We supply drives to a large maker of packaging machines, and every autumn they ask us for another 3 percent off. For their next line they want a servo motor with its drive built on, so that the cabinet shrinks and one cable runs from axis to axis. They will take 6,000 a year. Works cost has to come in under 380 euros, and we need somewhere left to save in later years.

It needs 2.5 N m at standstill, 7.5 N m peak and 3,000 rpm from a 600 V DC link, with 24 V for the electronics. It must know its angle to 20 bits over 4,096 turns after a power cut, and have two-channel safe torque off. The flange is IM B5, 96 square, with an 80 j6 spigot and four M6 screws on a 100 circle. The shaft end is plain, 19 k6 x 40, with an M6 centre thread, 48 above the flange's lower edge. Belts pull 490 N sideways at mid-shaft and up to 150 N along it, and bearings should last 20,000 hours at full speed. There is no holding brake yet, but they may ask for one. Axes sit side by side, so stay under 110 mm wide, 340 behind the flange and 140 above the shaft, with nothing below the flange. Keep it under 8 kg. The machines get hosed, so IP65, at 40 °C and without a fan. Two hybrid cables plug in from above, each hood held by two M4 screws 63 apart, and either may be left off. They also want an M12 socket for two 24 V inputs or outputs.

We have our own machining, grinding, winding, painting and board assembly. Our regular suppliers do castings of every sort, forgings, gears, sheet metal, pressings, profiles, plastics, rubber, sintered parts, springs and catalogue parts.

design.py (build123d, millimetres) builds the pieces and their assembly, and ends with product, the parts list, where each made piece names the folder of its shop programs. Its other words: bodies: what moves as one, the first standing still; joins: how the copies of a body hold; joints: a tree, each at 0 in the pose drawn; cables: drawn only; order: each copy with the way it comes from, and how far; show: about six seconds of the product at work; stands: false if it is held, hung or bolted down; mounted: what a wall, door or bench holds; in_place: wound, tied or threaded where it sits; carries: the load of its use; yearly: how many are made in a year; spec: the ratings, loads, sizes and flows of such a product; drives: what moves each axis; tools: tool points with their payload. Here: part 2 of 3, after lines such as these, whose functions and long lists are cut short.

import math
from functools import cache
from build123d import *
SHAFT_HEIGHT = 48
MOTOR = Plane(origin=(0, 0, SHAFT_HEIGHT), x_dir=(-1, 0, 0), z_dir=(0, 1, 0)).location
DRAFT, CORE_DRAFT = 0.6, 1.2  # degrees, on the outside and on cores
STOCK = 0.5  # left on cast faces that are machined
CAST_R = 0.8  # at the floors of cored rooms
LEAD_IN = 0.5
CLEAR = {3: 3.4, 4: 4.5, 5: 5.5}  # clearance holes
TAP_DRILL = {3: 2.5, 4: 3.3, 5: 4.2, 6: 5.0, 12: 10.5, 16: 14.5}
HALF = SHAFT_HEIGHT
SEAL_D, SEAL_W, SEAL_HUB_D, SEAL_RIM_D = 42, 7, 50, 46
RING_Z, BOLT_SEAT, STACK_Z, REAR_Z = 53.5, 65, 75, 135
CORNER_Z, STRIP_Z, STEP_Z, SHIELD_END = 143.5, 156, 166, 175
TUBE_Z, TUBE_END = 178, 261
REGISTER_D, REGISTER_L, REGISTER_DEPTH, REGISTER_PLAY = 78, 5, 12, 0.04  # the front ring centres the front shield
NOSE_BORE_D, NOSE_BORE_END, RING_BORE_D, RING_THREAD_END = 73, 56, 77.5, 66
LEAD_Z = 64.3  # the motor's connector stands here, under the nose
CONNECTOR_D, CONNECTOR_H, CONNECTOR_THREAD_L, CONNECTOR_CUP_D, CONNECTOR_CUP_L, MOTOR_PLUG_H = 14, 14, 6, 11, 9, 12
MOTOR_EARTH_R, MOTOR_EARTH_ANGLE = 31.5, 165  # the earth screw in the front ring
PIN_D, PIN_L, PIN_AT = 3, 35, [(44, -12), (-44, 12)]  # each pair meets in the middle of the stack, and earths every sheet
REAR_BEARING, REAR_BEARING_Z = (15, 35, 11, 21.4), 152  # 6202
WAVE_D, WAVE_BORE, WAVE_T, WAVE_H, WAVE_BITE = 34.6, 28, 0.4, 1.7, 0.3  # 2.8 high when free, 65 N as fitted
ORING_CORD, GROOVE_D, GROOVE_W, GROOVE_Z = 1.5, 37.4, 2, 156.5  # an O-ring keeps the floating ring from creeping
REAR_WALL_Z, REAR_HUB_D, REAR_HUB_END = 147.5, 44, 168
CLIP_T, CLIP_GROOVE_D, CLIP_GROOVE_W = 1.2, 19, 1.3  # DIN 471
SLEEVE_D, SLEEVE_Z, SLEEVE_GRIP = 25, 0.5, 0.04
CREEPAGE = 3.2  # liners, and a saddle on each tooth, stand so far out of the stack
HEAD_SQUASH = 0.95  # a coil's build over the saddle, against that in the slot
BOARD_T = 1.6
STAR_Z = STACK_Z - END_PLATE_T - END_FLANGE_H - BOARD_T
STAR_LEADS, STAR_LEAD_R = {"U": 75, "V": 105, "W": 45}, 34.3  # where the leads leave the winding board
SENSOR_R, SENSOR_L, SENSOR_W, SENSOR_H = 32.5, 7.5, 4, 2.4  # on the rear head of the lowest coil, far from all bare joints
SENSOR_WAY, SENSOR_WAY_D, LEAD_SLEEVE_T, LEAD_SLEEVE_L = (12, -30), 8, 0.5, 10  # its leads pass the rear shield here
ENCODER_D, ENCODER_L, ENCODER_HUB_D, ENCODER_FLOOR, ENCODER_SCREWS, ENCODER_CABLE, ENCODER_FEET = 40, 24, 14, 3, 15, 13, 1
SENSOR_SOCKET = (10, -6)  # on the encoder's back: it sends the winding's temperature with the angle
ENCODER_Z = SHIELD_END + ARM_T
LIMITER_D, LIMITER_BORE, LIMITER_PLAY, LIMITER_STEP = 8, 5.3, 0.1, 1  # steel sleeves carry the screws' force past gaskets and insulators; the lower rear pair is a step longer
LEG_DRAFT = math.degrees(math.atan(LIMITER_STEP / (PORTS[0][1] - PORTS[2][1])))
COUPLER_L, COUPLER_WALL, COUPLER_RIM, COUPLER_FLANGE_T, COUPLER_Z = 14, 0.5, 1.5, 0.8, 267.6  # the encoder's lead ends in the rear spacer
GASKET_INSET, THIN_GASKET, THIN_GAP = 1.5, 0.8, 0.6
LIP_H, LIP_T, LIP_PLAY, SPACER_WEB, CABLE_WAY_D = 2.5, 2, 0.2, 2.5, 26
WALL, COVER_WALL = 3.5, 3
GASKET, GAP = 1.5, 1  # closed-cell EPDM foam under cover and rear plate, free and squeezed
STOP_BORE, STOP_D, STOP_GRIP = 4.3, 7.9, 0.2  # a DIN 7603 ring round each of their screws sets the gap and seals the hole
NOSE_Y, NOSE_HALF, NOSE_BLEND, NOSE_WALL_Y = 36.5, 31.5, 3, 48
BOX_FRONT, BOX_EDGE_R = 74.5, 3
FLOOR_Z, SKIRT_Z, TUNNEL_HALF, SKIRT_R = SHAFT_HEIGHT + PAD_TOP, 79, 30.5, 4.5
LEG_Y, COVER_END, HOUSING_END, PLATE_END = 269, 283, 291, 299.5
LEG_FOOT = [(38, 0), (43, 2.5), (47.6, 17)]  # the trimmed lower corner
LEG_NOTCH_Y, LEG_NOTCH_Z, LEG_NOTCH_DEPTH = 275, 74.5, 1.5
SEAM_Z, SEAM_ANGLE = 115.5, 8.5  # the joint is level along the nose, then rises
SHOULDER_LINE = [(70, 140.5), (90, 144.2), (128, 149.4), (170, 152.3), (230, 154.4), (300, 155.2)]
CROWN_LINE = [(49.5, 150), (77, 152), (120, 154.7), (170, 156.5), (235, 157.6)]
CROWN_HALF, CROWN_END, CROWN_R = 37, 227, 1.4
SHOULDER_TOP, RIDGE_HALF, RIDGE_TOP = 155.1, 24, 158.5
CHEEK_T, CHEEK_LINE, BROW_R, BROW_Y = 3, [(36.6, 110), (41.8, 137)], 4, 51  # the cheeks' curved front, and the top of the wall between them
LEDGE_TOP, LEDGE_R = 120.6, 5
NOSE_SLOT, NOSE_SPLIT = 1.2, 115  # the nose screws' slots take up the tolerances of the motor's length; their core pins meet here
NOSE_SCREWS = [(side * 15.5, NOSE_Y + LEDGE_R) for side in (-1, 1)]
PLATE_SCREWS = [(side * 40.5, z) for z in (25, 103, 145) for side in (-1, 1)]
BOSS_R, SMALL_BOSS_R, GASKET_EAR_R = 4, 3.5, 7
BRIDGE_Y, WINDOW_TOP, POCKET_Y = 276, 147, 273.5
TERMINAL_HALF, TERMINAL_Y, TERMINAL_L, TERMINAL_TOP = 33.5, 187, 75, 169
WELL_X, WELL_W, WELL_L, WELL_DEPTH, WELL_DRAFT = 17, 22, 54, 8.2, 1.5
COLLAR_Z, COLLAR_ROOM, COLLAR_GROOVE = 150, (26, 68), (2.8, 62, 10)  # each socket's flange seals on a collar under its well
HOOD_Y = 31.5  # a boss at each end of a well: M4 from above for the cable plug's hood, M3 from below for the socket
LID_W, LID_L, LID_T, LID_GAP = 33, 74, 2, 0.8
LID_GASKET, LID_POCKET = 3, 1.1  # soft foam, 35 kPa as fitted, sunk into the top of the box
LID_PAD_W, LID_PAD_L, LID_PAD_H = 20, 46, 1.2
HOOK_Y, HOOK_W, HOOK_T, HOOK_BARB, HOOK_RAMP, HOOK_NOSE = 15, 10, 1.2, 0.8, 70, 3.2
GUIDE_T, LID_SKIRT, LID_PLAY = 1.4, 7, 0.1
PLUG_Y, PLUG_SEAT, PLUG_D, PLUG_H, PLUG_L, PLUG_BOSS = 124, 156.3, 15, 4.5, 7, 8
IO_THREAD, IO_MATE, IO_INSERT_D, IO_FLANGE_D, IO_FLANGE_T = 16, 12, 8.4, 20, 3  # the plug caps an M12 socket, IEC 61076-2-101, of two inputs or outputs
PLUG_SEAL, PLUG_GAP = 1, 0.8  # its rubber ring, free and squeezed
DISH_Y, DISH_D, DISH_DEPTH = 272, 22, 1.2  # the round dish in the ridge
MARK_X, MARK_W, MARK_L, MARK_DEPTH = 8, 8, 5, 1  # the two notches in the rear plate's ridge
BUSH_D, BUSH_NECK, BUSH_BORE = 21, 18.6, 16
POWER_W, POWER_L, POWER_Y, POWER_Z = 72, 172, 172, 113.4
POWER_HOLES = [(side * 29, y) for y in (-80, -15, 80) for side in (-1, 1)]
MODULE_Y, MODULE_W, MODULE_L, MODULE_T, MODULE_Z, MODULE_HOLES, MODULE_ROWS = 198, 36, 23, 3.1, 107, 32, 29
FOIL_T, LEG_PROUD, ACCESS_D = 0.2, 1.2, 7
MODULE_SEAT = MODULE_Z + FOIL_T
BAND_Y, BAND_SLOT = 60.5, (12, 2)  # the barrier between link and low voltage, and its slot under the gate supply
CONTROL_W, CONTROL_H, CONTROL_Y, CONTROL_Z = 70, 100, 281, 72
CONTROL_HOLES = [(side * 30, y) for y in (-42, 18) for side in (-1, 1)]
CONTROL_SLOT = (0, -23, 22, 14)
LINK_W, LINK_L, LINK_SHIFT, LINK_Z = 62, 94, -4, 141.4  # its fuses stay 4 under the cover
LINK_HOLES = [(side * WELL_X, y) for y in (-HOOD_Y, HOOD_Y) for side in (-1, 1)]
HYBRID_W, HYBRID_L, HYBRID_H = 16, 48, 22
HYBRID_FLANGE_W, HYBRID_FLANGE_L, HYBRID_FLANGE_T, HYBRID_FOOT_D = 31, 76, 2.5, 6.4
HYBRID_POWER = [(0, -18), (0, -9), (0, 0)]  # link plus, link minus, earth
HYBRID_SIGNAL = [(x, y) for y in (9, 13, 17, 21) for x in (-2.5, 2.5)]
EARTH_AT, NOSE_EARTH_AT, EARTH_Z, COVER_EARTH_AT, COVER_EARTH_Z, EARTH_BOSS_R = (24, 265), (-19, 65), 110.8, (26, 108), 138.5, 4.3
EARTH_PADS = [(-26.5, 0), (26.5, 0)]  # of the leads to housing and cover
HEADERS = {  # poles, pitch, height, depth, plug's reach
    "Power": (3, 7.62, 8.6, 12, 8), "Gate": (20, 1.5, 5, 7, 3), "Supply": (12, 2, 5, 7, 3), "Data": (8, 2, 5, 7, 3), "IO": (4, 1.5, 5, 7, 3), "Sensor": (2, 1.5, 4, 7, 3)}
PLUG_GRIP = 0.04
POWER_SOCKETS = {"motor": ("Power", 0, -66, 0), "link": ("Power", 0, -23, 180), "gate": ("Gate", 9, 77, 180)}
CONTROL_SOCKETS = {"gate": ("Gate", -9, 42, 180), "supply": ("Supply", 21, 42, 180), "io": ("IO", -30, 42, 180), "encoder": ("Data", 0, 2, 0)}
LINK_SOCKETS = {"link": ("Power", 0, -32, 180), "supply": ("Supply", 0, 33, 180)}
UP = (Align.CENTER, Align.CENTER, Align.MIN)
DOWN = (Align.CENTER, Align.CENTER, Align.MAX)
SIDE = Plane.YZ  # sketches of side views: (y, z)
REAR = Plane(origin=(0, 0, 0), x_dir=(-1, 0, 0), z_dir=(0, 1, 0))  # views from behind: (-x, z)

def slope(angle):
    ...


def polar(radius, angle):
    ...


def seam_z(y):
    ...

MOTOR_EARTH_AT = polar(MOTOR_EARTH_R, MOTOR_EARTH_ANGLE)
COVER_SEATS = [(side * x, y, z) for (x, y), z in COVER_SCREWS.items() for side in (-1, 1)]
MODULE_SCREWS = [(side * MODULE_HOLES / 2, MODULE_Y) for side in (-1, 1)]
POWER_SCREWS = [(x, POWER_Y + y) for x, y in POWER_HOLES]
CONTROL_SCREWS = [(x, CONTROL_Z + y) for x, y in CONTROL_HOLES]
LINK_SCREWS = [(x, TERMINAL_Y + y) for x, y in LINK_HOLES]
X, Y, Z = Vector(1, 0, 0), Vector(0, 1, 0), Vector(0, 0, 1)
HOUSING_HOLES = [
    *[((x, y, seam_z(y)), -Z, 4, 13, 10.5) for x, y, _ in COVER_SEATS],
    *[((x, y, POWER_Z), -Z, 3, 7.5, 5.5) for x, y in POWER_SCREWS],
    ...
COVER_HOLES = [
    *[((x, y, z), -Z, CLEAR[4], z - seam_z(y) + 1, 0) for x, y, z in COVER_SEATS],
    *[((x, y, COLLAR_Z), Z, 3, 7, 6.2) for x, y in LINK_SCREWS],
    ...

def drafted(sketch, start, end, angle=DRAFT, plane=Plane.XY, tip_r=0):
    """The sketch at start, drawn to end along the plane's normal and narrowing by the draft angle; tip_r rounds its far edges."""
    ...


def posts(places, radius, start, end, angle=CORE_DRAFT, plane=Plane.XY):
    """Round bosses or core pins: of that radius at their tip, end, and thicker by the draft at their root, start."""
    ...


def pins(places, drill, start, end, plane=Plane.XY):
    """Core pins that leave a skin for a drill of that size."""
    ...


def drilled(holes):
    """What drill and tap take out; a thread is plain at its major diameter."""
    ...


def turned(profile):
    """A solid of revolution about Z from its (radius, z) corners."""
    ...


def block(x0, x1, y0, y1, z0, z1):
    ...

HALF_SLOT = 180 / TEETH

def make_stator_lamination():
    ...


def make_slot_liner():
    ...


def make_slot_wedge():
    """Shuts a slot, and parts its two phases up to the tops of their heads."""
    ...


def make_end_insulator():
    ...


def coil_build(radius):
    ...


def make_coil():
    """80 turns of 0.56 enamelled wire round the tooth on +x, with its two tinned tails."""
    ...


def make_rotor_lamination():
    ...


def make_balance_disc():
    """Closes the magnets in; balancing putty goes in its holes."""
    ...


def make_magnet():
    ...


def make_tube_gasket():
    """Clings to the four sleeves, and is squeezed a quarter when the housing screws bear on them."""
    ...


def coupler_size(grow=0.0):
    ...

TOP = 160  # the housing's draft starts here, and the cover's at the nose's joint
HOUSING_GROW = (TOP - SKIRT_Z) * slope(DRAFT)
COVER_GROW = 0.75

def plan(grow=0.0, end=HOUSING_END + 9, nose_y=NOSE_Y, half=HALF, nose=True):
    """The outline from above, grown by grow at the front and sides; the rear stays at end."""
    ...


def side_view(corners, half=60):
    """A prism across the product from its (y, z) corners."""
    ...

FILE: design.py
def under_seam(lift=0.0, stock=0.0):
    """All that lies under the joint of housing and cover."""
    step = [(NOSE_WALL_Y, SEAM_Z + lift + stock)] if stock else []
    return side_view([(0, -10), (0, SEAM_Z + lift), (NOSE_WALL_Y, SEAM_Z + lift), *step, (COVER_END, seam_z(COVER_END) + lift + stock), (COVER_END + 0.2, TOP + 20), (320, TOP + 20), (320, -10)])


@cache
def rear_outline(inset=0.0, top=None, boss_r=0):
    """The leg seen from behind: with its ridge, or cut level at top."""
    half = lambda z: HALF + (z - SKIRT_Z) * slope(DRAFT)
    right = [*LEG_FOOT[:2], (half(LEG_FOOT[2][1]), LEG_FOOT[2][1]), (half(SHOULDER_TOP), SHOULDER_TOP)]
    with BuildSketch() as outline:
        Polygon(*right, *[(-x, z) for x, z in right[::-1]], align=None)
        if top is None:
            with Locations((0, SHOULDER_TOP)):
                Trapezoid(2 * RIDGE_HALF + 0.6, RIDGE_TOP - SHOULDER_TOP, 85, align=(Align.CENTER, Align.MIN))
        if inset:
            offset(amount=-inset, kind=Kind.INTERSECTION)
        if top is not None:
            with Locations((0, top)):
                Rectangle(120, 30, align=(Align.CENTER, Align.MIN), mode=Mode.SUBTRACT)
        if boss_r:
            for x, z in PLATE_SCREWS:
                corner = 10 if z > WINDOW_TOP - boss_r else 0
                with Locations((x + math.copysign(5, x), z + corner / 2)):
                    RectangleRounded(2 * boss_r + 10, 2 * boss_r + corner, boss_r - 0.2, mode=Mode.SUBTRACT)
    return outline.sketch


@cache
def tray_opening(nose=True):
    """The mouth of the tray, round the bosses of the cover screws."""
    with BuildSketch() as mouth:
        add(plan(HOUSING_GROW - WALL - 0.3, BRIDGE_Y + 1, NOSE_WALL_Y + 0.5, nose=nose))
        for x, y, _ in COVER_SEATS:
            with Locations((x + math.copysign(5, x), y + (-5 if y < POWER_Y else 10))):
                RectangleRounded(2 * BOSS_R + 10, 2 * BOSS_R + (10 if y < POWER_Y else 20), BOSS_R - 0.1, mode=Mode.SUBTRACT)
    return mouth.sketch


@cache
def housing_skin():
    """The housing as a solid block, with stock on both joints."""
    with BuildPart() as skin:
        add(drafted(plan(HOUSING_GROW, nose=False), TOP, -1))
        add(drafted(plan(HOUSING_GROW), TOP, FLOOR_Z))
        add(under_seam(stock=STOCK), mode=Mode.INTERSECT)
        lean = lambda z: LEG_Y + (SKIRT_Z - z) * slope(LEG_DRAFT)
        add(side_view([(0, -5), (0, SKIRT_Z), (LEG_Y, SKIRT_Z), (lean(-5), -5)]), mode=Mode.SUBTRACT)
        with BuildSketch(mode=Mode.PRIVATE) as tunnel:  # the motor's top lobe lies in it
            right = [(HALF - 5, SKIRT_Z - 1), (HALF - 5, SKIRT_Z), (TUNNEL_HALF + 0.4, SKIRT_Z), (TUNNEL_HALF, FLOOR_Z)]
            Polygon(*right, *[(-x, z) for x, z in right[::-1]], align=None)
            fillet([v for v in tunnel.vertices() if v.Y < FLOOR_Z - 1 and abs(v.X) < TUNNEL_HALF + 1], SKIRT_R)
        add(Solid.extrude((REAR * tunnel.sketch).face(), (0, LEG_Y + 1, 0)) & side_view([(0, 0), (0, TOP), (lean(TOP), TOP), (lean(0), 0)]), mode=Mode.SUBTRACT)
        with BuildSketch(REAR.offset(BOX_FRONT)):  # the trimmed lower corners, the shoulders and the ridge
            Rectangle(140, 400)
            add(rear_outline(), mode=Mode.SUBTRACT)
            with Locations((0, LEG_FOOT[2][1])):
                Rectangle(140, SHOULDER_TOP - LEG_FOOT[2][1], align=(Align.CENTER, Align.MIN), mode=Mode.SUBTRACT)
        extrude(amount=300, mode=Mode.SUBTRACT)
        add(block(-60, 60, HOUSING_END + STOCK, 330, -10, 200), mode=Mode.SUBTRACT)
        with BuildSketch(mode=Mode.PRIVATE) as ledge:  # the seat of the nose screws
            with Locations((0, NOSE_SCREWS[0][1])):
                SlotCenterToCenter(2 * NOSE_SCREWS[1][0], 2 * LEDGE_R)
        add(drafted(ledge.sketch, SEAM_Z, LEDGE_TOP, 2))
    return skin.part


def nose_slots(mouth):
    """The core pins of the nose screws' slots, from that height to where they meet."""
    with BuildSketch() as pair:
        with Locations(*NOSE_SCREWS):
            SlotCenterToCenter(NOSE_SLOT, CLEAR[5] + 2 * abs(mouth - NOSE_SPLIT) * slope(CORE_DRAFT), rotation=90)
    return drafted(pair.sketch, mouth, NOSE_SPLIT, CORE_DRAFT)


@cache
def tray_core():
    """The room of the tray, which the top core forms."""
    floor = FLOOR_Z + COVER_WALL
    with BuildPart() as room:
        add(drafted(tray_opening(), TOP, SKIRT_Z + COVER_WALL, 0.8, tip_r=CAST_R))
        inner = TUNNEL_HALF + COVER_WALL
        with BuildSketch(mode=Mode.PRIVATE) as hump:
            with Locations((0, POWER_Y)):
                Rectangle(2 * inner + 1, 300)
        add(drafted(hump.sketch, SKIRT_Z, floor, CORE_DRAFT), mode=Mode.SUBTRACT)
        add(posts(POWER_SCREWS, SMALL_BOSS_R, floor, POWER_Z, 2), mode=Mode.SUBTRACT)
        add(posts([EARTH_AT, NOSE_EARTH_AT], EARTH_BOSS_R, floor, EARTH_Z, 2), mode=Mode.SUBTRACT)
        with BuildSketch(mode=Mode.PRIVATE) as pad:  # covers the power module's ceramic face, 30 x 13, and stays 3 clear of its legs
            with Locations((0, MODULE_Y)):
                RectangleRounded(MODULE_W + 6, MODULE_L - 6, 3)
        add(drafted(pad.sketch, floor, MODULE_Z + STOCK, 3), mode=Mode.SUBTRACT)
        add(nose_slots(LEDGE_TOP))
        for x, y, _ in COVER_SEATS:
            add(pins([(x, y)], TAP_DRILL[4], seam_z(y) + 1, seam_z(y) - 10))
    return room.part


@cache
def leg_core():
    """The room of the leg, which the rear slide forms."""
    with BuildPart() as room:
        add(drafted(rear_outline(WALL, WINDOW_TOP, BOSS_R), HOUSING_END + STOCK, POCKET_Y, CORE_DRAFT, REAR))
        for depth, low, high in [(264.8, 83, 98.6), (264.8, 107.4, 130), (271.5, 126, 140.5)]:  # fingers core out the rear cover screws' bosses
            with BuildSketch(mode=Mode.PRIVATE) as fingers:
                with Locations((-39, (low + high) / 2), (39, (low + high) / 2)):
                    RectangleRounded(10, high - low, 2)
            add(drafted(fingers.sketch, POCKET_Y, depth, CORE_DRAFT, REAR))
        add(pins(PLATE_SCREWS, TAP_DRILL[4], HOUSING_END + STOCK, HOUSING_END - 10, REAR))
        add(posts(CONTROL_SCREWS, SMALL_BOSS_R, POCKET_Y, CONTROL_Y, 2, REAR), mode=Mode.SUBTRACT)
        add(posts([(0, SHAFT_HEIGHT)], CABLE_WAY_D / 2, POCKET_Y, LEG_Y - 1, 2, REAR))
    return room.part


def leg_notches():
    """The relief where the skirt meets the leg."""
    with BuildSketch() as notch:
        with Locations((LEG_NOTCH_Y, SKIRT_Z)):
            Rectangle(12, SKIRT_Z - LEG_NOTCH_Z, align=Align.MAX)
    right = Solid.extrude((SIDE.offset(HALF - LEG_NOTCH_DEPTH) * notch.sketch).face(), (6, 0, 0))
    return [right, right.mirror(Plane.YZ)]


@cache
def housing_block():
    """The skin, less what the lower half of the die cores out."""
    with BuildPart() as housing:
        add(housing_skin())
        add(posts([(0, LEAD_Z)], BUSH_NECK / 2, FLOOR_Z, FLOOR_Z + COVER_WALL), mode=Mode.SUBTRACT)
        add(nose_slots(FLOOR_Z), mode=Mode.SUBTRACT)
        add(posts([seat[:2] for seat in COVER_SEATS[:2]], 2.4, SKIRT_Z, SKIRT_Z + 25), mode=Mode.SUBTRACT)
        with BuildSketch(mode=Mode.PRIVATE) as pockets:
            with Locations((0, NOSE_Y + 7.5)):
                RectangleRounded(20, 9, 2)
                with Locations((-24.8, 0), (24.8, 0)):
                    RectangleRounded(7, 9, 2)
        add(drafted(pockets.sketch, FLOOR_Z, SEAM_Z - COVER_WALL, 2), mode=Mode.SUBTRACT)
    return housing.part


@cache
def housing_casting():
    with BuildPart() as housing:
        add(housing_block())
        add(tray_core(), mode=Mode.SUBTRACT)
        add(leg_core(), mode=Mode.SUBTRACT)
        add(leg_notches(), mode=Mode.SUBTRACT)
    return housing.part


def make_electronics_housing():
    with BuildPart() as housing:
        add(housing_casting())
        add(side_view([(NOSE_WALL_Y, SEAM_Z), (COVER_END, seam_z(COVER_END)), (COVER_END, seam_z(COVER_END) + 1), (NOSE_WALL_Y, SEAM_Z + 1)]), mode=Mode.SUBTRACT)
        add(block(-25, 25, MODULE_Y - 15, MODULE_Y + 15, MODULE_Z, MODULE_Z + 1), mode=Mode.SUBTRACT)
        add(block(-60, 60, HOUSING_END, HOUSING_END + 2, -10, 200), mode=Mode.SUBTRACT)
        add(drilled(HOUSING_HOLES), mode=Mode.SUBTRACT)
    return housing.part


def under_line(line, drop=0.0, front=None):
    """All that lies under a curve of the side view; front: two points of an arc that leads up to it."""
    points = [(y, z - drop) for y, z in line]
    with BuildPart() as prism:
        with BuildSketch(SIDE) as view:
            with BuildLine():
                Spline(*points)
                start = (front or points)[0]
                Polyline(points[-1], (line[-1][0], 100), (start[0], 100), start)
                if front:
                    ThreePointArc(*front, points[0])
            make_face()
            if front:
                fillet(view.vertices().sort_by_distance((*points[0], 0))[0], BROW_R)
        extrude(amount=60, both=True)
    return prism.part


def rounded_top(solid, radius):
    """Rounds the edges of the curved top, except across its rear end."""
    curved = [f for f in solid.faces() if f.geom_type not in (GeomType.PLANE, GeomType.CONE)]
    walls = [e for f in solid.faces() if f not in curved and f.bounding_box().size.Z > 5 and f.normal_at().Y < 0.9 for e in f.edges()]
    return solid.fillet(radius, [e for f in curved for e in f.edges() if e in walls])


COVER_FOOT, COVER_PIN = SEAM_Z - 1, 12
COVER_REAR = COVER_END - 0.4


def ahead_of_wall(back=0.0):
    """All that lies ahead of the cover's leaning front wall."""
    lean = (BROW_Y - NOSE_WALL_Y) / (CROWN_LINE[0][1] - SEAM_Z)
    return side_view([(0, 100), *[(NOSE_WALL_Y + back + 0.2 + (z - SEAM_Z) * lean, z) for z in (100, 180)], (0, 180)])


@cache
def cover_skin():
    """The cover as a solid block."""
    with BuildPart() as skin:
        shoulders = drafted(plan(COVER_GROW, COVER_REAR + 0.4, nose=False), COVER_FOOT, TOP)[0] & under_line(SHOULDER_LINE)
        add(rounded_top(shoulders.solid(), 1))
        crown = drafted(plan(COVER_GROW, CROWN_END, NOSE_Y - 10, CROWN_HALF), COVER_FOOT, TOP)[0] & under_line(CROWN_LINE, 0, CHEEK_LINE)
        add(rounded_top(crown.solid(), CROWN_R))
        with BuildSketch(mode=Mode.PRIVATE) as bay:  # between the cheeks, for the nose screws
            with Locations((0, BROW_Y + 2)):
                RectangleRounded(2 * (NOSE_HALF - CHEEK_T) + 1.4, 30, 1.5, align=(Align.CENTER, Align.MAX))
        add(drafted(bay.sketch, CROWN_LINE[0][1] + 3, COVER_FOOT)[0] & ahead_of_wall(), mode=Mode.SUBTRACT)
        with BuildSketch(mode=Mode.PRIVATE) as ridge:
            with Locations((0, COVER_REAR)):
                Rectangle(2 * RIDGE_HALF + 1.2, 70, align=(Align.CENTER, Align.MAX))
        add(drafted(ridge.sketch, RIDGE_TOP - 7, RIDGE_TOP, 5))
        with BuildSketch(mode=Mode.PRIVATE) as terminal:
            with Locations((0, TERMINAL_Y)):
                RectangleRounded(2 * TERMINAL_HALF + 0.4, TERMINAL_L + 0.4, 2.8)
        add(drafted(terminal.sketch, TERMINAL_TOP - 16, TERMINAL_TOP, 1))
        add(posts([(0, PLUG_Y)], PLUG_D / 2 + 2, PLUG_SEAT - 3, PLUG_SEAT, 10))
        for x, y, z in COVER_SEATS:
            add(posts([(x, y)], 4.4, z - 3, z, 5))
        add(under_seam(GAP, -STOCK), mode=Mode.SUBTRACT)
        add(posts([(0, DISH_Y)], DISH_D / 2 - 1, RIDGE_TOP + 1, RIDGE_TOP - DISH_DEPTH, 10), mode=Mode.SUBTRACT)
    return skin.part


@cache
def cover_core():
    """The room under the cover."""
    with BuildPart() as room:
        add(rounded_top((drafted(tray_opening(nose=False), COVER_FOOT, TOP, CORE_DRAFT)[0] & under_line(SHOULDER_LINE, COVER_WALL)).solid(), CAST_R))
        crown = drafted(plan(COVER_GROW - WALL - 0.05, CROWN_END - WALL, NOSE_WALL_Y + 0.8, CROWN_HALF), COVER_FOOT, TOP, CORE_DRAFT)[0] & under_line(CROWN_LINE, COVER_WALL)
        add(rounded_top(crown.solid(), CAST_R))
        add(ahead_of_wall(COVER_WALL + 0.4), mode=Mode.SUBTRACT)
        with BuildSketch(mode=Mode.PRIVATE) as ridge:
            with Locations((0, BRIDGE_Y - 1)):
                RectangleRounded(2 * (RIDGE_HALF - COVER_WALL) + 1, 60, 3, align=(Align.CENTER, Align.MAX))
        add(drafted(ridge.sketch, LINK_Z, RIDGE_TOP - COVER_WALL - DISH_DEPTH, 2, tip_r=CAST_R))
        with BuildSketch(mode=Mode.PRIVATE) as collar:
            with Locations((0, TERMINAL_Y)):
                RectangleRounded(2 * TERMINAL_HALF + 3, HYBRID_FLANGE_L + 1.5, 2)
        add(drafted(collar.sketch, TOP, COLLAR_Z, 2), mode=Mode.SUBTRACT)
        with BuildSketch(mode=Mode.PRIVATE) as rooms:  # the lids' barbs catch under their ceilings
            with Locations((-WELL_X, TERMINAL_Y), (WELL_X, TERMINAL_Y)):
                RectangleRounded(*COLLAR_ROOM, 2)
            with Locations(*[(x, y + math.copysign(5, y - TERMINAL_Y)) for x, y in LINK_SCREWS]):
                SlotCenterToCenter(10, 2 * SMALL_BOSS_R, rotation=90, mode=Mode.SUBTRACT)
        add(drafted(rooms.sketch, COLLAR_Z, TERMINAL_TOP - WELL_DEPTH, WELL_DRAFT))
        with BuildSketch(mode=Mode.PRIVATE) as groove:
            with Locations((0, TERMINAL_Y)):
                RectangleRounded(*COLLAR_GROOVE[:2], 1.2)
        add(drafted(groove.sketch, COLLAR_Z, COLLAR_Z + COLLAR_GROOVE[2], WELL_DRAFT))
        add(posts([(0, PLUG_Y)], IO_FLANGE_D / 2 + 0.7, TOP, PLUG_SEAT - PLUG_BOSS, 2), mode=Mode.SUBTRACT)
        add(posts([COVER_EARTH_AT], EARTH_BOSS_R, TOP, COVER_EARTH_Z, CORE_DRAFT), mode=Mode.SUBTRACT)
        for x, y, z in COVER_SEATS[:2]:
            add(pins([(x, y)], CLEAR[4], seam_z(y) - 0.5, z - COVER_PIN))
    return room.part


@cache
def wells(grow=0.0):
    with BuildSketch() as pair:
        with Locations((-WELL_X, 0), (WELL_X, 0)):
            RectangleRounded(WELL_W + 2 * grow, WELL_L + 2 * grow, 3 + grow)
    return pair.sketch


@cache
def lid_seat(grow=0.0):
    with BuildSketch() as seat:
        RectangleRounded(2 * (TERMINAL_HALF + grow) - 3.4, TERMINAL_L + 2 * grow - 4, 2)
    return seat.sketch


@cache
def cover_openings():
    """What the top half of the die sinks into the cover: the lid gasket's pocket, the two wells, and the holes for the plug and the long screws."""
    pocket = drafted(Pos(0, TERMINAL_Y) * lid_seat(0.3), TERMINAL_TOP, TERMINAL_TOP - LID_POCKET, 5)
    screws = [pin for x, y, z in COVER_SEATS[:2] for pin in pins([(x, y)], CLEAR[4], z, z - COVER_PIN)]
    return [*pocket, *drafted(Pos(0, TERMINAL_Y) * wells(0.2), TERMINAL_TOP, TERMINAL_TOP - WELL_DEPTH, WELL_DRAFT), *posts([(0, PLUG_Y)], TAP_DRILL[IO_THREAD] / 2 - 0.6, PLUG_SEAT, PLUG_SEAT - PLUG_BOSS, 2), *screws]


@cache
def cover_casting():
    with BuildPart() as cover:
        add(cover_skin())
        add(cover_core(), mode=Mode.SUBTRACT)
        add(cover_openings(), mode=Mode.SUBTRACT)
    return cover.part


def make_top_cover():
    with BuildPart() as cover:
        add(cover_casting())
        add(under_seam(GAP), mode=Mode.SUBTRACT)
        add(drilled(COVER_HOLES), mode=Mode.SUBTRACT)
    return cover.part


def along(y):
    """How far up the sloping joint that y lies."""
    return (y - NOSE_WALL_Y) / math.cos(math.radians(SEAM_ANGLE))


COVER_STOPS = [(x, along(y) + GAP / 2 * slope(SEAM_ANGLE)) for x, y, _ in COVER_SEATS]


def make_cover_gasket():
    """Drawn flat, in the plane of the joint."""
    with BuildPart() as gasket:
        with BuildSketch():
            with Locations((0, -NOSE_WALL_Y)):
                add(plan(0.4, NOSE_WALL_Y + along(COVER_REAR), NOSE_WALL_Y + 0.6))
            with BuildSketch(mode=Mode.PRIVATE) as window:
                with Locations((0, -NOSE_WALL_Y)):
                    add(plan(-3.3, NOSE_WALL_Y + along(BRIDGE_Y + 1), NOSE_WALL_Y + 0.5))
                for x, y, _ in COVER_SEATS:
                    with Locations((x + math.copysign(5, x), along(y) + (-5 if y < POWER_Y else 10))):
                        RectangleRounded(2 * GASKET_EAR_R + 10, 2 * GASKET_EAR_R + (10 if y < POWER_Y else 20), GASKET_EAR_R - 0.2, mode=Mode.SUBTRACT)
            add(window.sketch, mode=Mode.SUBTRACT)
            with Locations(*COVER_STOPS):
                Circle((STOP_D - STOP_GRIP) / 2, mode=Mode.SUBTRACT)
        extrude(amount=GASKET)
    return gasket.part


PLATE_Y = HOUSING_END + GAP
PLATE_HOLES = [((x, z, 0), Z, CLEAR[4], PLATE_END - PLATE_Y + 1, 0) for x, z in PLATE_SCREWS]


@cache
def plate_casting():
    depth = PLATE_END - PLATE_Y
    with BuildPart() as plate:
        add(drafted(rear_outline(), -STOCK, depth, 1.5))
        add(drafted(rear_outline(WALL, WINDOW_TOP + 4, BOSS_R + 0.5), -STOCK, depth - COVER_WALL, 3, tip_r=CAST_R), mode=Mode.SUBTRACT)
        with BuildSketch(mode=Mode.PRIVATE) as marks:
            with Locations((-MARK_X, RIDGE_TOP - MARK_DEPTH + 2), (MARK_X, RIDGE_TOP - MARK_DEPTH + 2)):
                Rectangle(MARK_W, 4)
        add(drafted(marks.sketch, depth, depth - MARK_L, 1.5), mode=Mode.SUBTRACT)
    return plate.part


def make_rear_plate():
    with BuildPart() as plate:
        add(plate_casting())
        add(block(-60, 60, -10, 200, -2, 0), mode=Mode.SUBTRACT)
        add(drilled(PLATE_HOLES), mode=Mode.SUBTRACT)
    return plate.part


def make_plate_gasket():
    with BuildPart() as gasket:
        with BuildSketch():
            add(rear_outline())
            add(rear_outline(WALL, WINDOW_TOP, GASKET_EAR_R), mode=Mode.SUBTRACT)
            with Locations(*PLATE_SCREWS):
                Circle((STOP_D - STOP_GRIP) / 2, mode=Mode.SUBTRACT)
        extrude(amount=GASKET)
    return gasket.part


HOOK_DROP = LID_GAP + WELL_DEPTH - 0.03  # from the lid's underside to the foot of the barb's ramp
HOOK_CREST = HOOK_DROP + HOOK_BARB / slope(HOOK_RAMP)
HOOK_X = WELL_W / 2 - 0.1
GUIDE_GROW = 0.2 + LID_GAP * slope(WELL_DRAFT) - LID_PLAY / 2  # the guides follow the well's draft

def make_terminal_lid():
    """Blanks the well of one hybrid socket; its underside lies on z = 0.

    A stiff guide bears on all four walls of the well, so a push from any side leaves the barbs 0.65 of grip.
    Each hook bends 1.6% and lets go at about 50 N, when a blade under the lid's end prises it; the foam pushes each with 9 N.
    """
    with BuildPart() as lid:
        with BuildSketch(mode=Mode.PRIVATE) as plate:
            RectangleRounded(LID_W, LID_L, 2.5)
        add(drafted(plate.sketch, 0, LID_T, 3))
        with BuildSketch(mode=Mode.PRIVATE) as pad:
            with Locations((0, (LID_PAD_L - LID_L) / 2 + 0.3)):
                RectangleRounded(LID_PAD_W, LID_PAD_L, 2)
        add(drafted(pad.sketch, LID_T, LID_T + LID_PAD_H, 15))
        with BuildSketch(mode=Mode.PRIVATE) as guide:  # it also keeps the lid flat on its gasket
            RectangleRounded(WELL_W + 2 * GUIDE_GROW, WELL_L + 2 * GUIDE_GROW, 3 + GUIDE_GROW)
        add(drafted(guide.sketch, 0, -LID_SKIRT, WELL_DRAFT))
        with BuildSketch(mode=Mode.PRIVATE) as hollow:
            RectangleRounded(WELL_W - 2 * GUIDE_T + 0.6, WELL_L - 2 * GUIDE_T + 0.6, 2)
        add(drafted(hollow.sketch, -LID_SKIRT, 0, WELL_DRAFT), mode=Mode.SUBTRACT)
        with BuildSketch(mode=Mode.PRIVATE) as gaps:
            with GridLocations(0, 2 * HOOK_Y, 1, 2):
                Rectangle(LID_W, HOOK_W + 4)
        add(drafted(gaps.sketch, -LID_SKIRT, 0, WELL_DRAFT), mode=Mode.SUBTRACT)
        with BuildSketch(Plane.XZ.offset(HOOK_Y), Plane.XZ.offset(-HOOK_Y)):  # the four snap hooks
            Polygon((HOOK_X, 0), (HOOK_X - HOOK_T - 0.2, 0), (HOOK_X - HOOK_T + 0.1, -HOOK_DROP - HOOK_NOSE), (HOOK_X - 0.3, -HOOK_DROP - HOOK_NOSE),
                    (HOOK_X + HOOK_BARB, -HOOK_CREST - 0.4), (HOOK_X + HOOK_BARB, -HOOK_CREST), (HOOK_X, -HOOK_DROP), align=None)
            mirror(about=Plane.YZ)
        hooks = extrude(amount=HOOK_W / 2, both=True, mode=Mode.PRIVATE)
        with BuildSketch(mode=Mode.PRIVATE) as flanks:
            with GridLocations(0, 2 * HOOK_Y, 1, 2):
                Rectangle(LID_W, HOOK_W)
        for flank in drafted(flanks.sketch, 0, -HOOK_DROP - HOOK_NOSE):
            add(hooks & flank)
    return lid.part


def make_lid_gasket():
    with BuildPart() as gasket:
        with BuildSketch():
            add(lid_seat())
            add(wells(0.2), mode=Mode.SUBTRACT)
            with Locations(*LINK_HOLES):
                Circle(CLEAR[4] / 2, mode=Mode.SUBTRACT)
        extrude(amount=LID_GASKET)
    return gasket.part


def make_socket_gasket():
    """Between the two sockets' flanges and their collar: an open well lets nothing into the drive."""
    with BuildPart() as gasket:
        with BuildSketch():
            RectangleRounded(2 * WELL_X + HYBRID_FLANGE_W, HYBRID_FLANGE_L, 2)
            with Locations((-WELL_X, 0), (WELL_X, 0)):
                RectangleRounded(HYBRID_W + 1, HYBRID_L + 1, 1, mode=Mode.SUBTRACT)
            with Locations(*LINK_HOLES):
                Circle(HYBRID_FOOT_D / 2, mode=Mode.SUBTRACT)
        extrude(amount=GASKET)
    return gasket.part


BUSH_H = FLOOR_Z - SHAFT_HEIGHT - HALF + 0.15


def make_lead_bush():
    """Seals the nose to the motor, round the motor's connector, squeezed a sixth."""
    with BuildPart() as bush:
        add(turned([(BUSH_BORE / 2, COVER_WALL), (BUSH_NECK / 2 - 0.3, COVER_WALL), (BUSH_NECK / 2 + 0.1, COVER_WALL - 0.8), (BUSH_NECK / 2 + 0.1, 0), (BUSH_D / 2, 0),
                    (BUSH_D / 2, -BUSH_H + 0.5), (BUSH_D / 2 - 0.5, -BUSH_H - 0.5), (BUSH_BORE / 2 + 0.5, -BUSH_H - 0.5), (BUSH_BORE / 2, -BUSH_H + 0.5)]))
    return bush.part


def make_lead_sleeve():
    """Keeps the sensor's leads off the wall of their hole in the rear shield."""
    with BuildPart() as sleeve:
        with BuildSketch():
            Circle(SENSOR_WAY_D / 2)
            Circle(SENSOR_WAY_D / 2 - LEAD_SLEEVE_T, mode=Mode.SUBTRACT)
        extrude(amount=LEAD_SLEEVE_L)
    return sleeve.part


BARRIER_W, BARRIER_L, BARRIER_T = 54, 100, 0.3


def make_heat_barrier():
    """Bright sheet under the tray's floor: it throws the stator's heat back across 2.2 of still air."""
    with BuildPart() as barrier:
        with BuildSketch():
            RectangleRounded(BARRIER_W, BARRIER_L, 4)
        extrude(amount=BARRIER_T)
    return barrier.part


# ---------------------------------------------------------------- boards

MODULE_POWER_PINS = [(x, -MODULE_ROWS / 2) for x in (-16, -10, -4, 2, 8, 12, 16)]  # link plus, U, V, W, and the three lower emitters
MODULE_SUPPLY_X = (-17, -11.6, -6.2)  # a pair of legs for the floating supply of each upper switch
MODULE_SIGNAL_PINS = [(x, MODULE_ROWS / 2) for x in [*[x + side * 0.8 for x in MODULE_SUPPLY_X for side in (-1, 1)], *[1.8 * k - 1.2 for k in range(11)]]]
SOCKET_DRILL, MODULE_DRILLS, HYBRID_DRILL, EARTH_DRILL = 1.6, (1.6, 0.9), 2.8, 2


def pole_places(kind):
    poles, pitch, *_ = HEADERS[kind]
    return [(k - (poles - 1) / 2) * pitch for k in range(poles)]


def bare_board(width, length, holes, sockets, shift=0):
    with BuildSketch() as outline:
        with Locations((0, shift)):
            RectangleRounded(width, length, 2)
        with Locations(*holes):
            Circle(3.2 / 2, mode=Mode.SUBTRACT)
        for x, y in [(x + pole, y) for kind, x, y, _ in sockets.values() if kind == "Power" for pole in pole_places(kind)]:
            with Locations((x, y)):
                Circle(SOCKET_DRILL / 2, mode=Mode.SUBTRACT)
    return outline.sketch


def make_power_board():
    with BuildPart() as board:
        with BuildSketch():
            add(bare_board(POWER_W, POWER_L, POWER_HOLES, POWER_SOCKETS))
            for legs, drill in zip((MODULE_POWER_PINS, MODULE_SIGNAL_PINS), MODULE_DRILLS):
                with Locations(*[(x, y + MODULE_Y - POWER_Y) for x, y in legs]):
                    Circle(drill / 2, mode=Mode.SUBTRACT)
            with Locations(*[(x, y - POWER_Y) for x, y in MODULE_SCREWS]):
                Circle(ACCESS_D / 2, mode=Mode.SUBTRACT)
            with Locations((-POWER_W / 2, BAND_Y)):
                SlotOverall(2 * BAND_SLOT[0], BAND_SLOT[1], mode=Mode.SUBTRACT)
        extrude(amount=BOARD_T)
    return board.part


def make_control_board():
    with BuildPart() as board:
        with BuildSketch():
            add(bare_board(CONTROL_W, CONTROL_H, CONTROL_HOLES, CONTROL_SOCKETS))
            with Locations(CONTROL_SLOT[:2]):
                RectangleRounded(*CONTROL_SLOT[2:], 2, mode=Mode.SUBTRACT)  # the encoder's plug passes through
        extrude(amount=BOARD_T)
    return board.part


def make_connection_board():
    with BuildPart() as board:
        with BuildSketch():
            add(bare_board(LINK_W, LINK_L, LINK_HOLES, LINK_SOCKETS, LINK_SHIFT))
            with Locations(*[(x + side * WELL_X, y) for x, y in HYBRID_POWER for side in (-1, 1)]):
                Circle(HYBRID_DRILL / 2, mode=Mode.SUBTRACT)
            with Locations(*EARTH_PADS):
                Circle(EARTH_DRILL / 2, mode=Mode.SUBTRACT)
        extrude(amount=BOARD_T)
    return board.part


def make_power_module():
    """Six 1200 V IGBTs with gate driver, bootstrap diodes and thermistor, in a moulded DIP of 24 legs."""
    with BuildPart() as module:
        Box(MODULE_W + 2, MODULE_L, MODULE_T, align=UP)
        with Locations((-MODULE_HOLES / 2, 0), (MODULE_HOLES / 2, 0)):
            Cylinder(CLEAR[3] / 2, MODULE_T, align=UP, mode=Mode.SUBTRACT)
        for side, legs, width in ((-1, MODULE_POWER_PINS, 1.3), (1, MODULE_SIGNAL_PINS, 0.6)):
            with Locations(*[(x, y, MODULE_T / 2) for x, y in legs]):
                Box(width, 0.5, POWER_Z + BOARD_T + LEG_PROUD - MODULE_SEAT - MODULE_T / 2, align=UP)
                with Locations((0, -side * 1.75, 0)):
                    Box(width, 3.5, 0.5, align=UP)
    return module.part


def make_thermal_foil():
    """Fills the joint between module and pad with 0.15 K/W."""
    with BuildPart() as foil:
        with BuildSketch():
            Rectangle(MODULE_W + 2, MODULE_L - 6)
            with Locations((-MODULE_HOLES / 2, 0), (MODULE_HOLES / 2, 0)):
                Circle(CLEAR[3] / 2, mode=Mode.SUBTRACT)
        extrude(amount=FOIL_T)
    return foil.part


def make_hybrid_socket():
    """Contact block for the hybrid cable: link, earth, 24 V, data and safe torque off. Its flange is the well's floor, and its feet take the screws."""
    seat = COLLAR_Z - LINK_Z - BOARD_T
    with BuildPart() as socket:
        with BuildSketch() as outline:
            Rectangle(HYBRID_W, HYBRID_L)
            chamfer(outline.vertices().group_by(Axis.Y)[0], 3)  # its key
        extrude(amount=HYBRID_H)
        with BuildSketch(Plane.XY.offset(seat - GAP)):
            RectangleRounded(HYBRID_FLANGE_W, HYBRID_FLANGE_L, 2)
        extrude(amount=-HYBRID_FLANGE_T)
        with Locations((0, -HOOD_Y), (0, HOOD_Y)):
            Cylinder(HYBRID_FOOT_D / 2, seat, align=UP)
            Cylinder(CLEAR[3] / 2, seat, align=UP, mode=Mode.SUBTRACT)
        with Locations(*HYBRID_POWER):
            Cylinder(HYBRID_DRILL / 2 - 0.1, BOARD_T + 1, align=DOWN)
        with Locations(*[(x, y, HYBRID_H) for x, y in HYBRID_POWER]):
            Hole(2, 12)
        with Locations(*[(x, y, HYBRID_H) for x, y in HYBRID_SIGNAL]):
            Hole(0.9, 8)
    return socket.part


def header_width(kind):
    poles, pitch, *_ = HEADERS[kind]
    return poles * pitch + 2


def header(kind):
    """A keyed right-angle board socket over its pin row, with its mouth toward -y."""
    _, _, height, depth, _ = HEADERS[kind]
    with BuildPart() as socket:
        with Locations((0, 1.5, 0)):
            Box(header_width(kind), depth + 1.5, height, align=(Align.CENTER, Align.MAX, Align.MIN))
        add(plug(kind, PLUG_GRIP), mode=Mode.SUBTRACT)
    return socket.part


def plug(kind, under=0.0):
    """The crimp housing that mates with it."""
    _, _, height, depth, reach = HEADERS[kind]
    with BuildPart() as housing:
        with BuildSketch(Plane.XZ.offset(1)) as outline:
            with Locations((0, height / 2)):
                Rectangle(header_width(kind) - 1.6 - under, height - 1.6 - under)
            chamfer(outline.vertices().group_by(Axis.Y)[0], 0.8)  # its key
        extrude(amount=depth - 1)
        with Locations((0, -depth, height / 2)):
            Box(header_width(kind), reach, height - 0.6, align=(Align.CENTER, Align.MAX, Align.CENTER))
    return housing.part


def coupler_mouths():
    """The places of the plugs in the coupler: the encoder's from the front, and the control board's from behind."""
    _, _, height, depth, _ = HEADERS["Data"]
    return [Pos(0, 0, z) * Rot(turn, 0, 0) * Pos(0, depth, -height / 2) for z, turn in ((COUPLER_FLANGE_T - COUPLER_L, 90), (COUPLER_FLANGE_T, -90))]


def make_encoder_coupler():
    """A panel coupler with a mouth at each end; its flange lies on z = 0."""
    with BuildPart() as coupler:
        Box(*coupler_size(COUPLER_RIM), COUPLER_FLANGE_T, align=UP)
        Box(*coupler_size(), COUPLER_L - COUPLER_FLANGE_T, align=DOWN)
        with Locations(*coupler_mouths()):
            add(plug("Data", PLUG_GRIP), mode=Mode.SUBTRACT)
    return coupler.part


def motor_plug_nose(under=0.0):
    with BuildSketch() as nose:
        Circle((CONNECTOR_CUP_D - under) / 2)
        with Locations((0, CONNECTOR_CUP_D / 2)):
            Rectangle(CONNECTOR_CUP_D, 2 + under, mode=Mode.SUBTRACT)  # its key
    return nose.sketch


def make_motor_connector():
    """Three phases and earth, potted in a housing that screws into the front ring."""
    with BuildPart() as connector:
        Cylinder(CONNECTOR_D / 2, CONNECTOR_H, align=UP)
        chamfer(connector.edges().sort_by(Axis.Z)[-1], LEAD_IN)
        Cylinder(12 / 2, CONNECTOR_THREAD_L, align=DOWN)
        with Locations(*[(side * CONNECTOR_D / 2, 0, 3) for side in (-1, 1)]):
            Box(1, CONNECTOR_D, CONNECTOR_H, align=UP, mode=Mode.SUBTRACT)  # flats for a spanner
        with BuildSketch(Plane.XY.offset(CONNECTOR_H)):
            add(motor_plug_nose(PLUG_GRIP))
        extrude(amount=-CONNECTOR_CUP_L, mode=Mode.SUBTRACT)
    return connector.part


def make_motor_plug():
    with BuildPart() as housing:
        Cylinder(CONNECTOR_D / 2, MOTOR_PLUG_H, align=UP)
        chamfer(housing.edges().sort_by(Axis.Z)[-1], 1)
        extrude(motor_plug_nose(), CONNECTOR_CUP_L - 0.5, dir=-Z)
    return housing.part


def make_io_socket():
    """M12 A, screwed in from behind up to its sealed flange, which lies on z = 0."""
    with BuildPart() as socket:
        Cylinder(IO_THREAD / 2, PLUG_BOSS, align=UP)
        with BuildSketch():
            RegularPolygon(IO_FLANGE_D / 2, 6)
        extrude(amount=-IO_FLANGE_T)
        with BuildSketch(Plane.XY.offset(PLUG_BOSS)):
            Circle(IO_MATE / 2)
            Circle(IO_INSERT_D / 2, mode=Mode.SUBTRACT)
            with PolarLocations(2.75, 4, 45):
                Circle(0.55)
        extrude(amount=-PLUG_L - 0.5, mode=Mode.SUBTRACT)
    return socket.part


# ---------------------------------------------------------------- standard parts

def limiter(length):
    with BuildPart() as sleeve:
        with BuildSketch():
            Circle(LIMITER_D / 2)
            Circle(LIMITER_BORE / 2, mode=Mode.SUBTRACT)
        extrude(amount=length)
    return sleeve.part


def cap_screw(d, length):
    """ISO 4762."""
    head, key = {3: (5.5, 2.5), 4: (7, 3), 5: (8.5, 4)}[d]
    with BuildPart() as screw:
        Cylinder(head / 2, d, align=UP)
        chamfer(screw.edges().sort_by(Axis.Z)[-1], d / 10)
        Cylinder(d / 2, length, align=DOWN)
        chamfer(screw.edges().sort_by(Axis.Z)[0], d * 0.12)
        with BuildSketch(Plane.XY.offset(d)):
            RegularPolygon(key / 2, 6, major_radius=False)
        extrude(amount=-0.55 * d, mode=Mode.SUBTRACT)
    return screw.part


def pan_screw(length):
    """ISO 7045, M3."""
    with BuildPart() as screw:
        add(turned([(0, -length), (1.15, -length), (1.5, 0.36 - length), (1.5, 0), (2.8, 0), (2.8, 1.1), (2.4, 1.9), (1.6, 2.4), (0, 2.4)]))
        with Locations((0, 0, 2.4)):
            Box(3, 0.7, 1.4, align=DOWN, mode=Mode.SUBTRACT)
            Box(0.7, 3, 1.4, align=DOWN, mode=Mode.SUBTRACT)
    return screw.part


def bearing_ring(sizes, inner):
    bore, outside, width, race = sizes
    with BuildPart() as ring:
        with BuildSketch():
            Circle(race / 2 if inner else outside / 2)
            Circle(bore / 2 if inner else race / 2 + 0.3, mode=Mode.SUBTRACT)
        extrude(amount=width)
        chamfer(ring.edges().filter_by(GeomType.CIRCLE).group_by(SortBy.RADIUS)[0 if inner else -1], 0.5)
    return ring.part


def make_shaft_seal():
    r, h, w = SLEEVE_D / 2, (SEAL_D - SLEEVE_D) / 2, SEAL_W
    case = [(0.93, 0), (1, 0.1), (1, 0.9), (0.93, 1), (0.76, 1), (0.72, 0.95), (0.72, 0.28)]
    lip = [(0.3, 0.28), (0.25, 0.42), (0.3, 0.56), (0.3, 0.76), (0.36, 0.8), (0.36, 0.88), (0.3, 0.95), (0.23, 0.95), (0, 0.72), (0.205, 0.28), (0, 0.16), (0, 0.1), (0.22, 0.12), (0.7, 0.12), (0.8, 0)]
    with BuildPart() as seal:
        with BuildSketch(Plane.XZ):
            Polygon(*[(r + a * h, b * w) for a, b in case], *[(r + a * w, b * w) for a, b in lip], align=None)
        revolve(axis=Axis.Z)
    return seal.part


def make_wave_spring():
    """Drawn a little into the bearing's ring, which it presses."""
    wave = (WAVE_H + WAVE_BITE - WAVE_T) / 2
    rim = lambda radius: Edge.make_spline([(*polar(radius, a), wave + wave * math.cos(math.radians(3 * a))) for a in range(0, 360, 10)], periodic=True)
    with BuildPart() as washer:
        extrude(Face.make_surface_from_curves(rim(WAVE_BORE / 2), rim(WAVE_D / 2)), amount=WAVE_T, dir=Z)
    return washer.part


def make_circlip():
    inner, lug, back, gap = CLIP_GROOVE_D / 2, 4, 2.6, 3.6
    across = (gap + lug) / 2
    with BuildPart() as ring:
        with BuildSketch():
            with Locations((0, 0.2 * back)):
                Circle(inner + 0.8 * back)
            with Locations((-across, -0.6 * inner), (across, -0.6 * inner)):
                Rectangle(lug, inner + lug, align=(Align.CENTER, Align.MAX))
            Circle(inner + lug, mode=Mode.INTERSECT)
            Circle(inner, mode=Mode.SUBTRACT)
            Rectangle(gap, inner + 2 * lug, align=(Align.CENTER, Align.MAX), mode=Mode.SUBTRACT)
            with Locations((-across, -inner - 1.4), (across, -inner - 1.4)):
                Circle(1, mode=Mode.SUBTRACT)
        extrude(amount=CLIP_T)
    return ring.part


def make_spring_pin():
    with BuildPart() as pin:
        Cylinder(PIN_D / 2, PIN_L)
        chamfer(pin.edges().filter_by(GeomType.CIRCLE), 0.6, 0.3)
        Cylinder(PIN_D / 2 - 0.6, PIN_L, mode=Mode.SUBTRACT)
        with Locations((0, -PIN_D / 2)):
            Box(0.36, PIN_D, PIN_L, mode=Mode.SUBTRACT)
    return pin.part


def make_seat_o_ring():
    with BuildPart() as ring:
        Torus((GROOVE_D + REAR_BEARING[1]) / 4, ORING_CORD / 2)
    return ring.part


def make_screw_plug():
    with BuildPart() as stopper:
        Cylinder(PLUG_D / 2, PLUG_H, align=UP)
        fillet(stopper.edges().sort_by(Axis.Z)[-1], 0.8)
        Cylinder(IO_MATE / 2, PLUG_L, align=DOWN)
        chamfer(stopper.edges().sort_by(Axis.Z)[0], 0.6)
        Cylinder(IO_INSERT_D / 2 + 0.3, PLUG_L, align=DOWN, mode=Mode.SUBTRACT)
        with Locations((0, 0, PLUG_H)):
            Box(PLUG_D, 1.8, 2, align=DOWN, mode=Mode.SUBTRACT)
    return stopper.part


def make_plug_seal():
    with BuildPart() as ring:
        with BuildSketch():
            Circle(PLUG_D / 2)
            Circle(IO_MATE / 2, mode=Mode.SUBTRACT)
        extrude(amount=PLUG_SEAL)
    return ring.part


def make_stop_ring():
    with BuildPart() as ring:
        with BuildSketch():
            Circle(STOP_D / 2)
            Circle(STOP_BORE / 2, mode=Mode.SUBTRACT)
        extrude(amount=GAP)
    return ring.part


LUG_T, LUG_REACH, LUG_BARREL, LOCK_T = 0.8, 12, 4, 0.9


def make_lock_washer():
    """DIN 127 B, M4, pressed flat."""
    with BuildPart() as washer:
        with BuildSketch():
            Circle(7.6 / 2)
            Circle(7.6 / 2 - 1.5, mode=Mode.SUBTRACT)
            Rectangle(4, 0.45, align=(Align.MIN, Align.CENTER), mode=Mode.SUBTRACT)
        extrude(amount=LOCK_T)
    return washer.part


def make_earth_lug():
    with BuildPart() as lug:
        with BuildSketch():
            Circle(4.25)
            Rectangle(LUG_REACH - 4.5, LUG_BARREL - 0.6, align=(Align.MIN, Align.CENTER))
            Circle(2.15, mode=Mode.SUBTRACT)
        extrude(amount=LUG_T)
        with BuildSketch(Plane.YZ.offset(LUG_REACH)):
            with Locations((0, LUG_BARREL / 2)):
                Circle(LUG_BARREL / 2)
                Circle(LUG_BARREL / 2 - LUG_T, mode=Mode.SUBTRACT)
        extrude(amount=-5)
    return lug.part


# ---------------------------------------------------------------- places

def on_motor(z, x=0.0, y=0.0, turn=0.0, forward=False):
    """A place in the motor; forward turns the piece's z toward the shaft's tip."""
    return MOTOR * Pos(x, y, z) * Rot(0, 0, turn) * Rot(180 if forward else 0, 0, 0)


def on_rear(y, x=0.0, z=0.0):
    return REAR.location * Pos(x, z, y)


POWER_BOARD = Pos(0, POWER_Y, POWER_Z)
CONTROL_BOARD = on_rear(CONTROL_Y, 0, CONTROL_Z)
LINK_BOARD = Pos(0, TERMINAL_Y, LINK_Z)
SOCKETS = {  # (board, use): kind and place
    **{("power", use): (kind, POWER_BOARD * Pos(x, y, BOARD_T) * Rot(0, 0, turn)) for use, (kind, x, y, turn) in POWER_SOCKETS.items()},
    **{("control", use): (kind, CONTROL_BOARD * Pos(x, y, BOARD_T) * Rot(0, 0, turn)) for use, (kind, x, y, turn) in CONTROL_SOCKETS.items()},
    **{("connection", use): (kind, LINK_BOARD * Pos(x, y, 0) * Rot(0, 0, turn) * Rot(0, 180, 0)) for use, (kind, x, y, turn) in LINK_SOCKETS.items()},
}
EARTHS = [  # housing, cover, nose, motor
    Pos(*EARTH_AT, EARTH_Z) * Rot(0, 0, 180), Pos(*COVER_EARTH_AT, COVER_EARTH_Z) * Rot(0, 0, 90) * Rot(180, 0, 0), Pos(*NOSE_EARTH_AT, EARTH_Z) * Rot(0, 0, 90),
    on_motor(RING_Z - REGISTER_L, *MOTOR_EARTH_AT, MOTOR_EARTH_ANGLE - 95, forward=True)]
SENSOR = on_motor(REAR_Z + CREEPAGE + HEAD_SQUASH * coil_build(SENSOR_R), 0, -SENSOR_R) * Rot(-math.degrees(math.atan(HEAD_SQUASH * slope(HALF_SLOT))), 0, 0)
SENSOR_PLUG = on_motor(ENCODER_Z + ENCODER_L, *SENSOR_SOCKET)
COUPLER = on_motor(COUPLER_Z)
CONNECTOR = Pos(0, LEAD_Z, SHAFT_HEIGHT + HALF - (STACK_Z + STOCK - LEAD_Z - CONNECTOR_D / 2) * slope(DRAFT))
IO_SOCKET = Pos(0, PLUG_Y, PLUG_SEAT - PLUG_BOSS)
LIMITER_L = {"Short": TUBE_Z - SHIELD_END, "Upper": LEG_Y - TUBE_END, "Lower": LEG_Y - TUBE_END + LIMITER_STEP}
SQUEEZE = (GASKET - GAP) / 2
THIN_SQUEEZE = (THIN_GASKET - THIN_GAP) / 2


def sockets_of(kind):
    return [place for k, place in SOCKETS.values() if k == kind]


# ---------------------------------------------------------------- wiring

def wire(d, finish, *stations):
    return {"d": d, "finish": finish, "through": [["frame", list(Vector(at)), list(Vector(way).normalized())] for at, way in stations]}


def plug_back(kind, place):
    _, _, height, depth, reach = HEADERS[kind]
    return (place * Pos(0, -depth - reach, height / 2)).position


def plug_end(board, use, x=0.0):
    """The back of that plug, x across the product from its middle."""
    return plug_back(*SOCKETS[board, use]) + X * x


def in_motor(z, radius, angle):
    return on_motor(z, *polar(radius, angle)).position


def round_to(angle, way):
    """The direction round the motor's axis at that angle; way 1 is toward larger angles."""
    return (in_motor(0, 1, angle + 90) - in_motor(0, 0, 0)) * way


def under_connector(x):
    return CONNECTOR.position + (x, -2.5, -CONNECTOR_THREAD_L), -Z


def along_wall(angle):
    """A lead on its way round from the connector, just inside the front ring's wall."""
    return in_motor(STAR_Z - 5.5, RING_BORE_D / 2 - 2.5, angle), round_to(angle, math.copysign(1, angle - 90))


def winding_lead(name):
    """From the connector to its pad on the winding board, 8 clear of the rotor's way in; a near pad is reached in a loop."""
    angle = STAR_LEADS[name]
    way, pad = math.copysign(1, angle - 90), (in_motor(STAR_Z, STAR_LEAD_R, angle), Y)
    if abs(angle - 90) > 2 * HALF_SLOT:
        return [under_connector(2.4 * way), along_wall(90 + 13 * way), along_wall(angle - 10 * way), pad]
    start = 90 + 1.2 * way
    crest = (start + angle) / 2
    return [under_connector(0.7 * way), (in_motor(STAR_Z - 8, STAR_LEAD_R, start), -Y), (in_motor(STAR_Z - 12, STAR_LEAD_R, crest), round_to(crest, way)), (in_motor(STAR_Z - 8, STAR_LEAD_R, angle), Y), pad]


def motor_lead(x, y, end):
    """Up out of the motor plug, and in a loop down to a plug that faces it."""
    top = CONNECTOR.position + (x, y, CONNECTOR_H + MOTOR_PLUG_H)
    bend = (end.Y - top.Y) / 3
    return [(top, Z), (top + Z * 4, Z), (((x + end.X) / 2, top.Y + bend, top.Z + 4 + bend), Y), ((end.X, end.Y - bend, end.Z + bend), -Z), (end, Y)]


def over_control_board(end):
    """The last bend, over the control board's top edge and down into a plug."""
    return [(end + (0, -8, 12), Y), (end + Z * 4, -Z), (end, -Z)]


def spare_turn(start, end):
    """A turn of spare lead in the encoder housing: drawn out, its plug is pushed into the coupler before the spacer goes on."""
    r = ENCODER_CABLE
    turn = [(r, -r, X), (2 * r, 0, Z), (0, 2 * r, -X), (-2 * r, 0, -Z), (-r, -2 * r, X), (0, -r, Z)]
    pitch = (end.Y - start.Y - 2 * r) / (len(turn) - 1)
    return [(start, Y), *[((x, start.Y + r + k * pitch, SHAFT_HEIGHT + z), way + Y * 0.15) for k, (x, z, way) in enumerate(turn)], (end, Y)]


def cables():
    phases = list(zip("UVW", [(-3, 0.5), (0, 1.5), (3, 0.5)], pole_places("Power"), ["brown", "black", "grey"]))
    housing_lug, cover_lug, nose_lug, motor_lug = ((place * Pos(LUG_REACH, 0, LUG_BARREL / 2)).position for place in EARTHS)
    housing_pad, cover_pad = ((LINK_BOARD * Pos(pad)).position for pad in EARTH_PADS)
    up_to = lambda pad: [(pad + (0, -7.5, -7.5), Y), (pad, Z)]
    encoder = on_motor(ENCODER_Z + ENCODER_L + 4, 0, -ENCODER_CABLE).position
    coupler_in, coupler_out = (plug_back("Data", COUPLER * mouth) for mouth in coupler_mouths())
    encoder_plug, sensor_plug = plug_end("control", "encoder"), plug_back("Sensor", SENSOR_PLUG)
    sensor_way = on_motor(REAR_WALL_Z + 2, *SENSOR_WAY).position
    io_tail = IO_SOCKET.position - Z * IO_FLANGE_T
    link_in, link_out = plug_end("connection", "link"), plug_end("power", "link")
    turn, loop = 211, (link_in.Z - link_out.Z) / 2
    return [
        *[wire(1.3, f"{colour} plastic", *winding_lead(name)) for name, _, _, colour in phases],
        wire(1.3, "green plastic", under_connector(2.4), along_wall(103), (in_motor(RING_Z - 0.5, 33, 124), round_to(124, 1) - Y), (motor_lug, -EARTHS[3].x_axis.direction)),
        *[wire(1.7, f"{colour} plastic", *motor_lead(*at, plug_end("power", "motor", x))) for _, at, x, colour in phases],
        wire(1.7, "green plastic", (CONNECTOR.position + (0, -2.5, CONNECTOR_H + MOTOR_PLUG_H), Z), ((-10, 68, 134), (-1, 1, 0)), (nose_lug + (0, 7, 8), -Z), (nose_lug, -Y)),
        *[wire(1.3, "white plastic", ((SENSOR * Pos(SENSOR_L / 2, x, SENSOR_H / 2)).position, -X), (sensor_way + Z * x, Y), (sensor_way + (0, 10, x), Y),
               (sensor_plug + (x, -8, -12), Y), (sensor_plug + (x, 0, -4), Z), (sensor_plug + X * x, Z)) for x in pole_places("Sensor")],
        *[wire(2.4, f"{colour} plastic", (link_in + X * x, Y), ((x, turn, link_in.Z), Y), ((x, turn + loop, link_in.Z - loop), -Z), ((x, turn, link_out.Z), -Y), (link_out + X * x, -Y))
          for x, colour in zip(pole_places("Power"), ["red", "green", "blue"])],
        *[wire(1, "grey plastic", (plug_end("power", "gate", x), Y), (plug_end("power", "gate", x) + (0, 10, 10), Z), *over_control_board(plug_end("control", "gate", x))) for x in pole_places("Gate")],
        *[wire(1.2, "orange plastic", (plug_end("connection", "supply", x), Y), *over_control_board(plug_end("control", "supply", x))) for x in pole_places("Supply")],
        *[wire(1.2, "violet plastic", (io_tail - Y * x, -Z), (io_tail + (4, -x, -4), X), (io_tail + (28, -x, -4), X), ((39 + x, 140, 137), Y), ((39 + x, 235, 133), Y),
               *over_control_board(plug_end("control", "io", x))) for x in pole_places("IO")],
        wire(3.2, "green plastic", *spare_turn(encoder, coupler_in)),
        wire(3.2, "green plastic", (coupler_out, Y), (encoder_plug + (0, -10, -16), Y), (encoder_plug - Z * 6, Z), (encoder_plug, Z)),
        wire(2.4, "green plastic", (housing_lug, -X), (housing_lug - X * 24, -X), ((-20, 259, 118), (0, -0.75, 0.66)), ((-20, 246, 122), -Y), ((-20, housing_pad.Y - 18, 120), -Y),
             ((-23, housing_pad.Y - 26, 127), (-6, 0, 14.5)), (housing_pad + (0, -18, -7.5), Y), *up_to(housing_pad)),
        wire(2.4, "green plastic", (cover_lug, Y), *up_to(cover_pad)),
    ]


if __name__ == "__main__":
    stator_sheet, rotor_sheet, liner, insulator, coil = make_stator_lamination(), make_rotor_lamination(), make_slot_liner(), make_end_insulator(), make_coil()
    magnet, disc, pin, tube_gasket, lid, hybrid = make_magnet(), make_balance_disc(), make_spring_pin(), make_tube_gasket(), make_terminal_lid(), make_hybrid_socket()
    m5x30, m5x60, m5x80, m5x120 = (cap_screw(5, length) for length in (30, 60, 80, 120))
    m4x16, m4x30, m3x25, m3x6, m3x8 = cap_screw(4, 16), cap_screw(4, 30), cap_screw(3, 25), pan_screw(6), pan_screw(8)
    stop_ring, lug, lock_washer, m4x8 = make_stop_ring(), make_earth_lug(), make_lock_washer(), cap_screw(4, 8)
    wedge, m3x14, limiters = make_slot_wedge(), pan_screw(14), {name: limiter(length) for name, length in LIMITER_L.items()}
    headers, plugs = {kind: header(kind) for kind in HEADERS}, {kind: plug(kind) for kind in HEADERS}
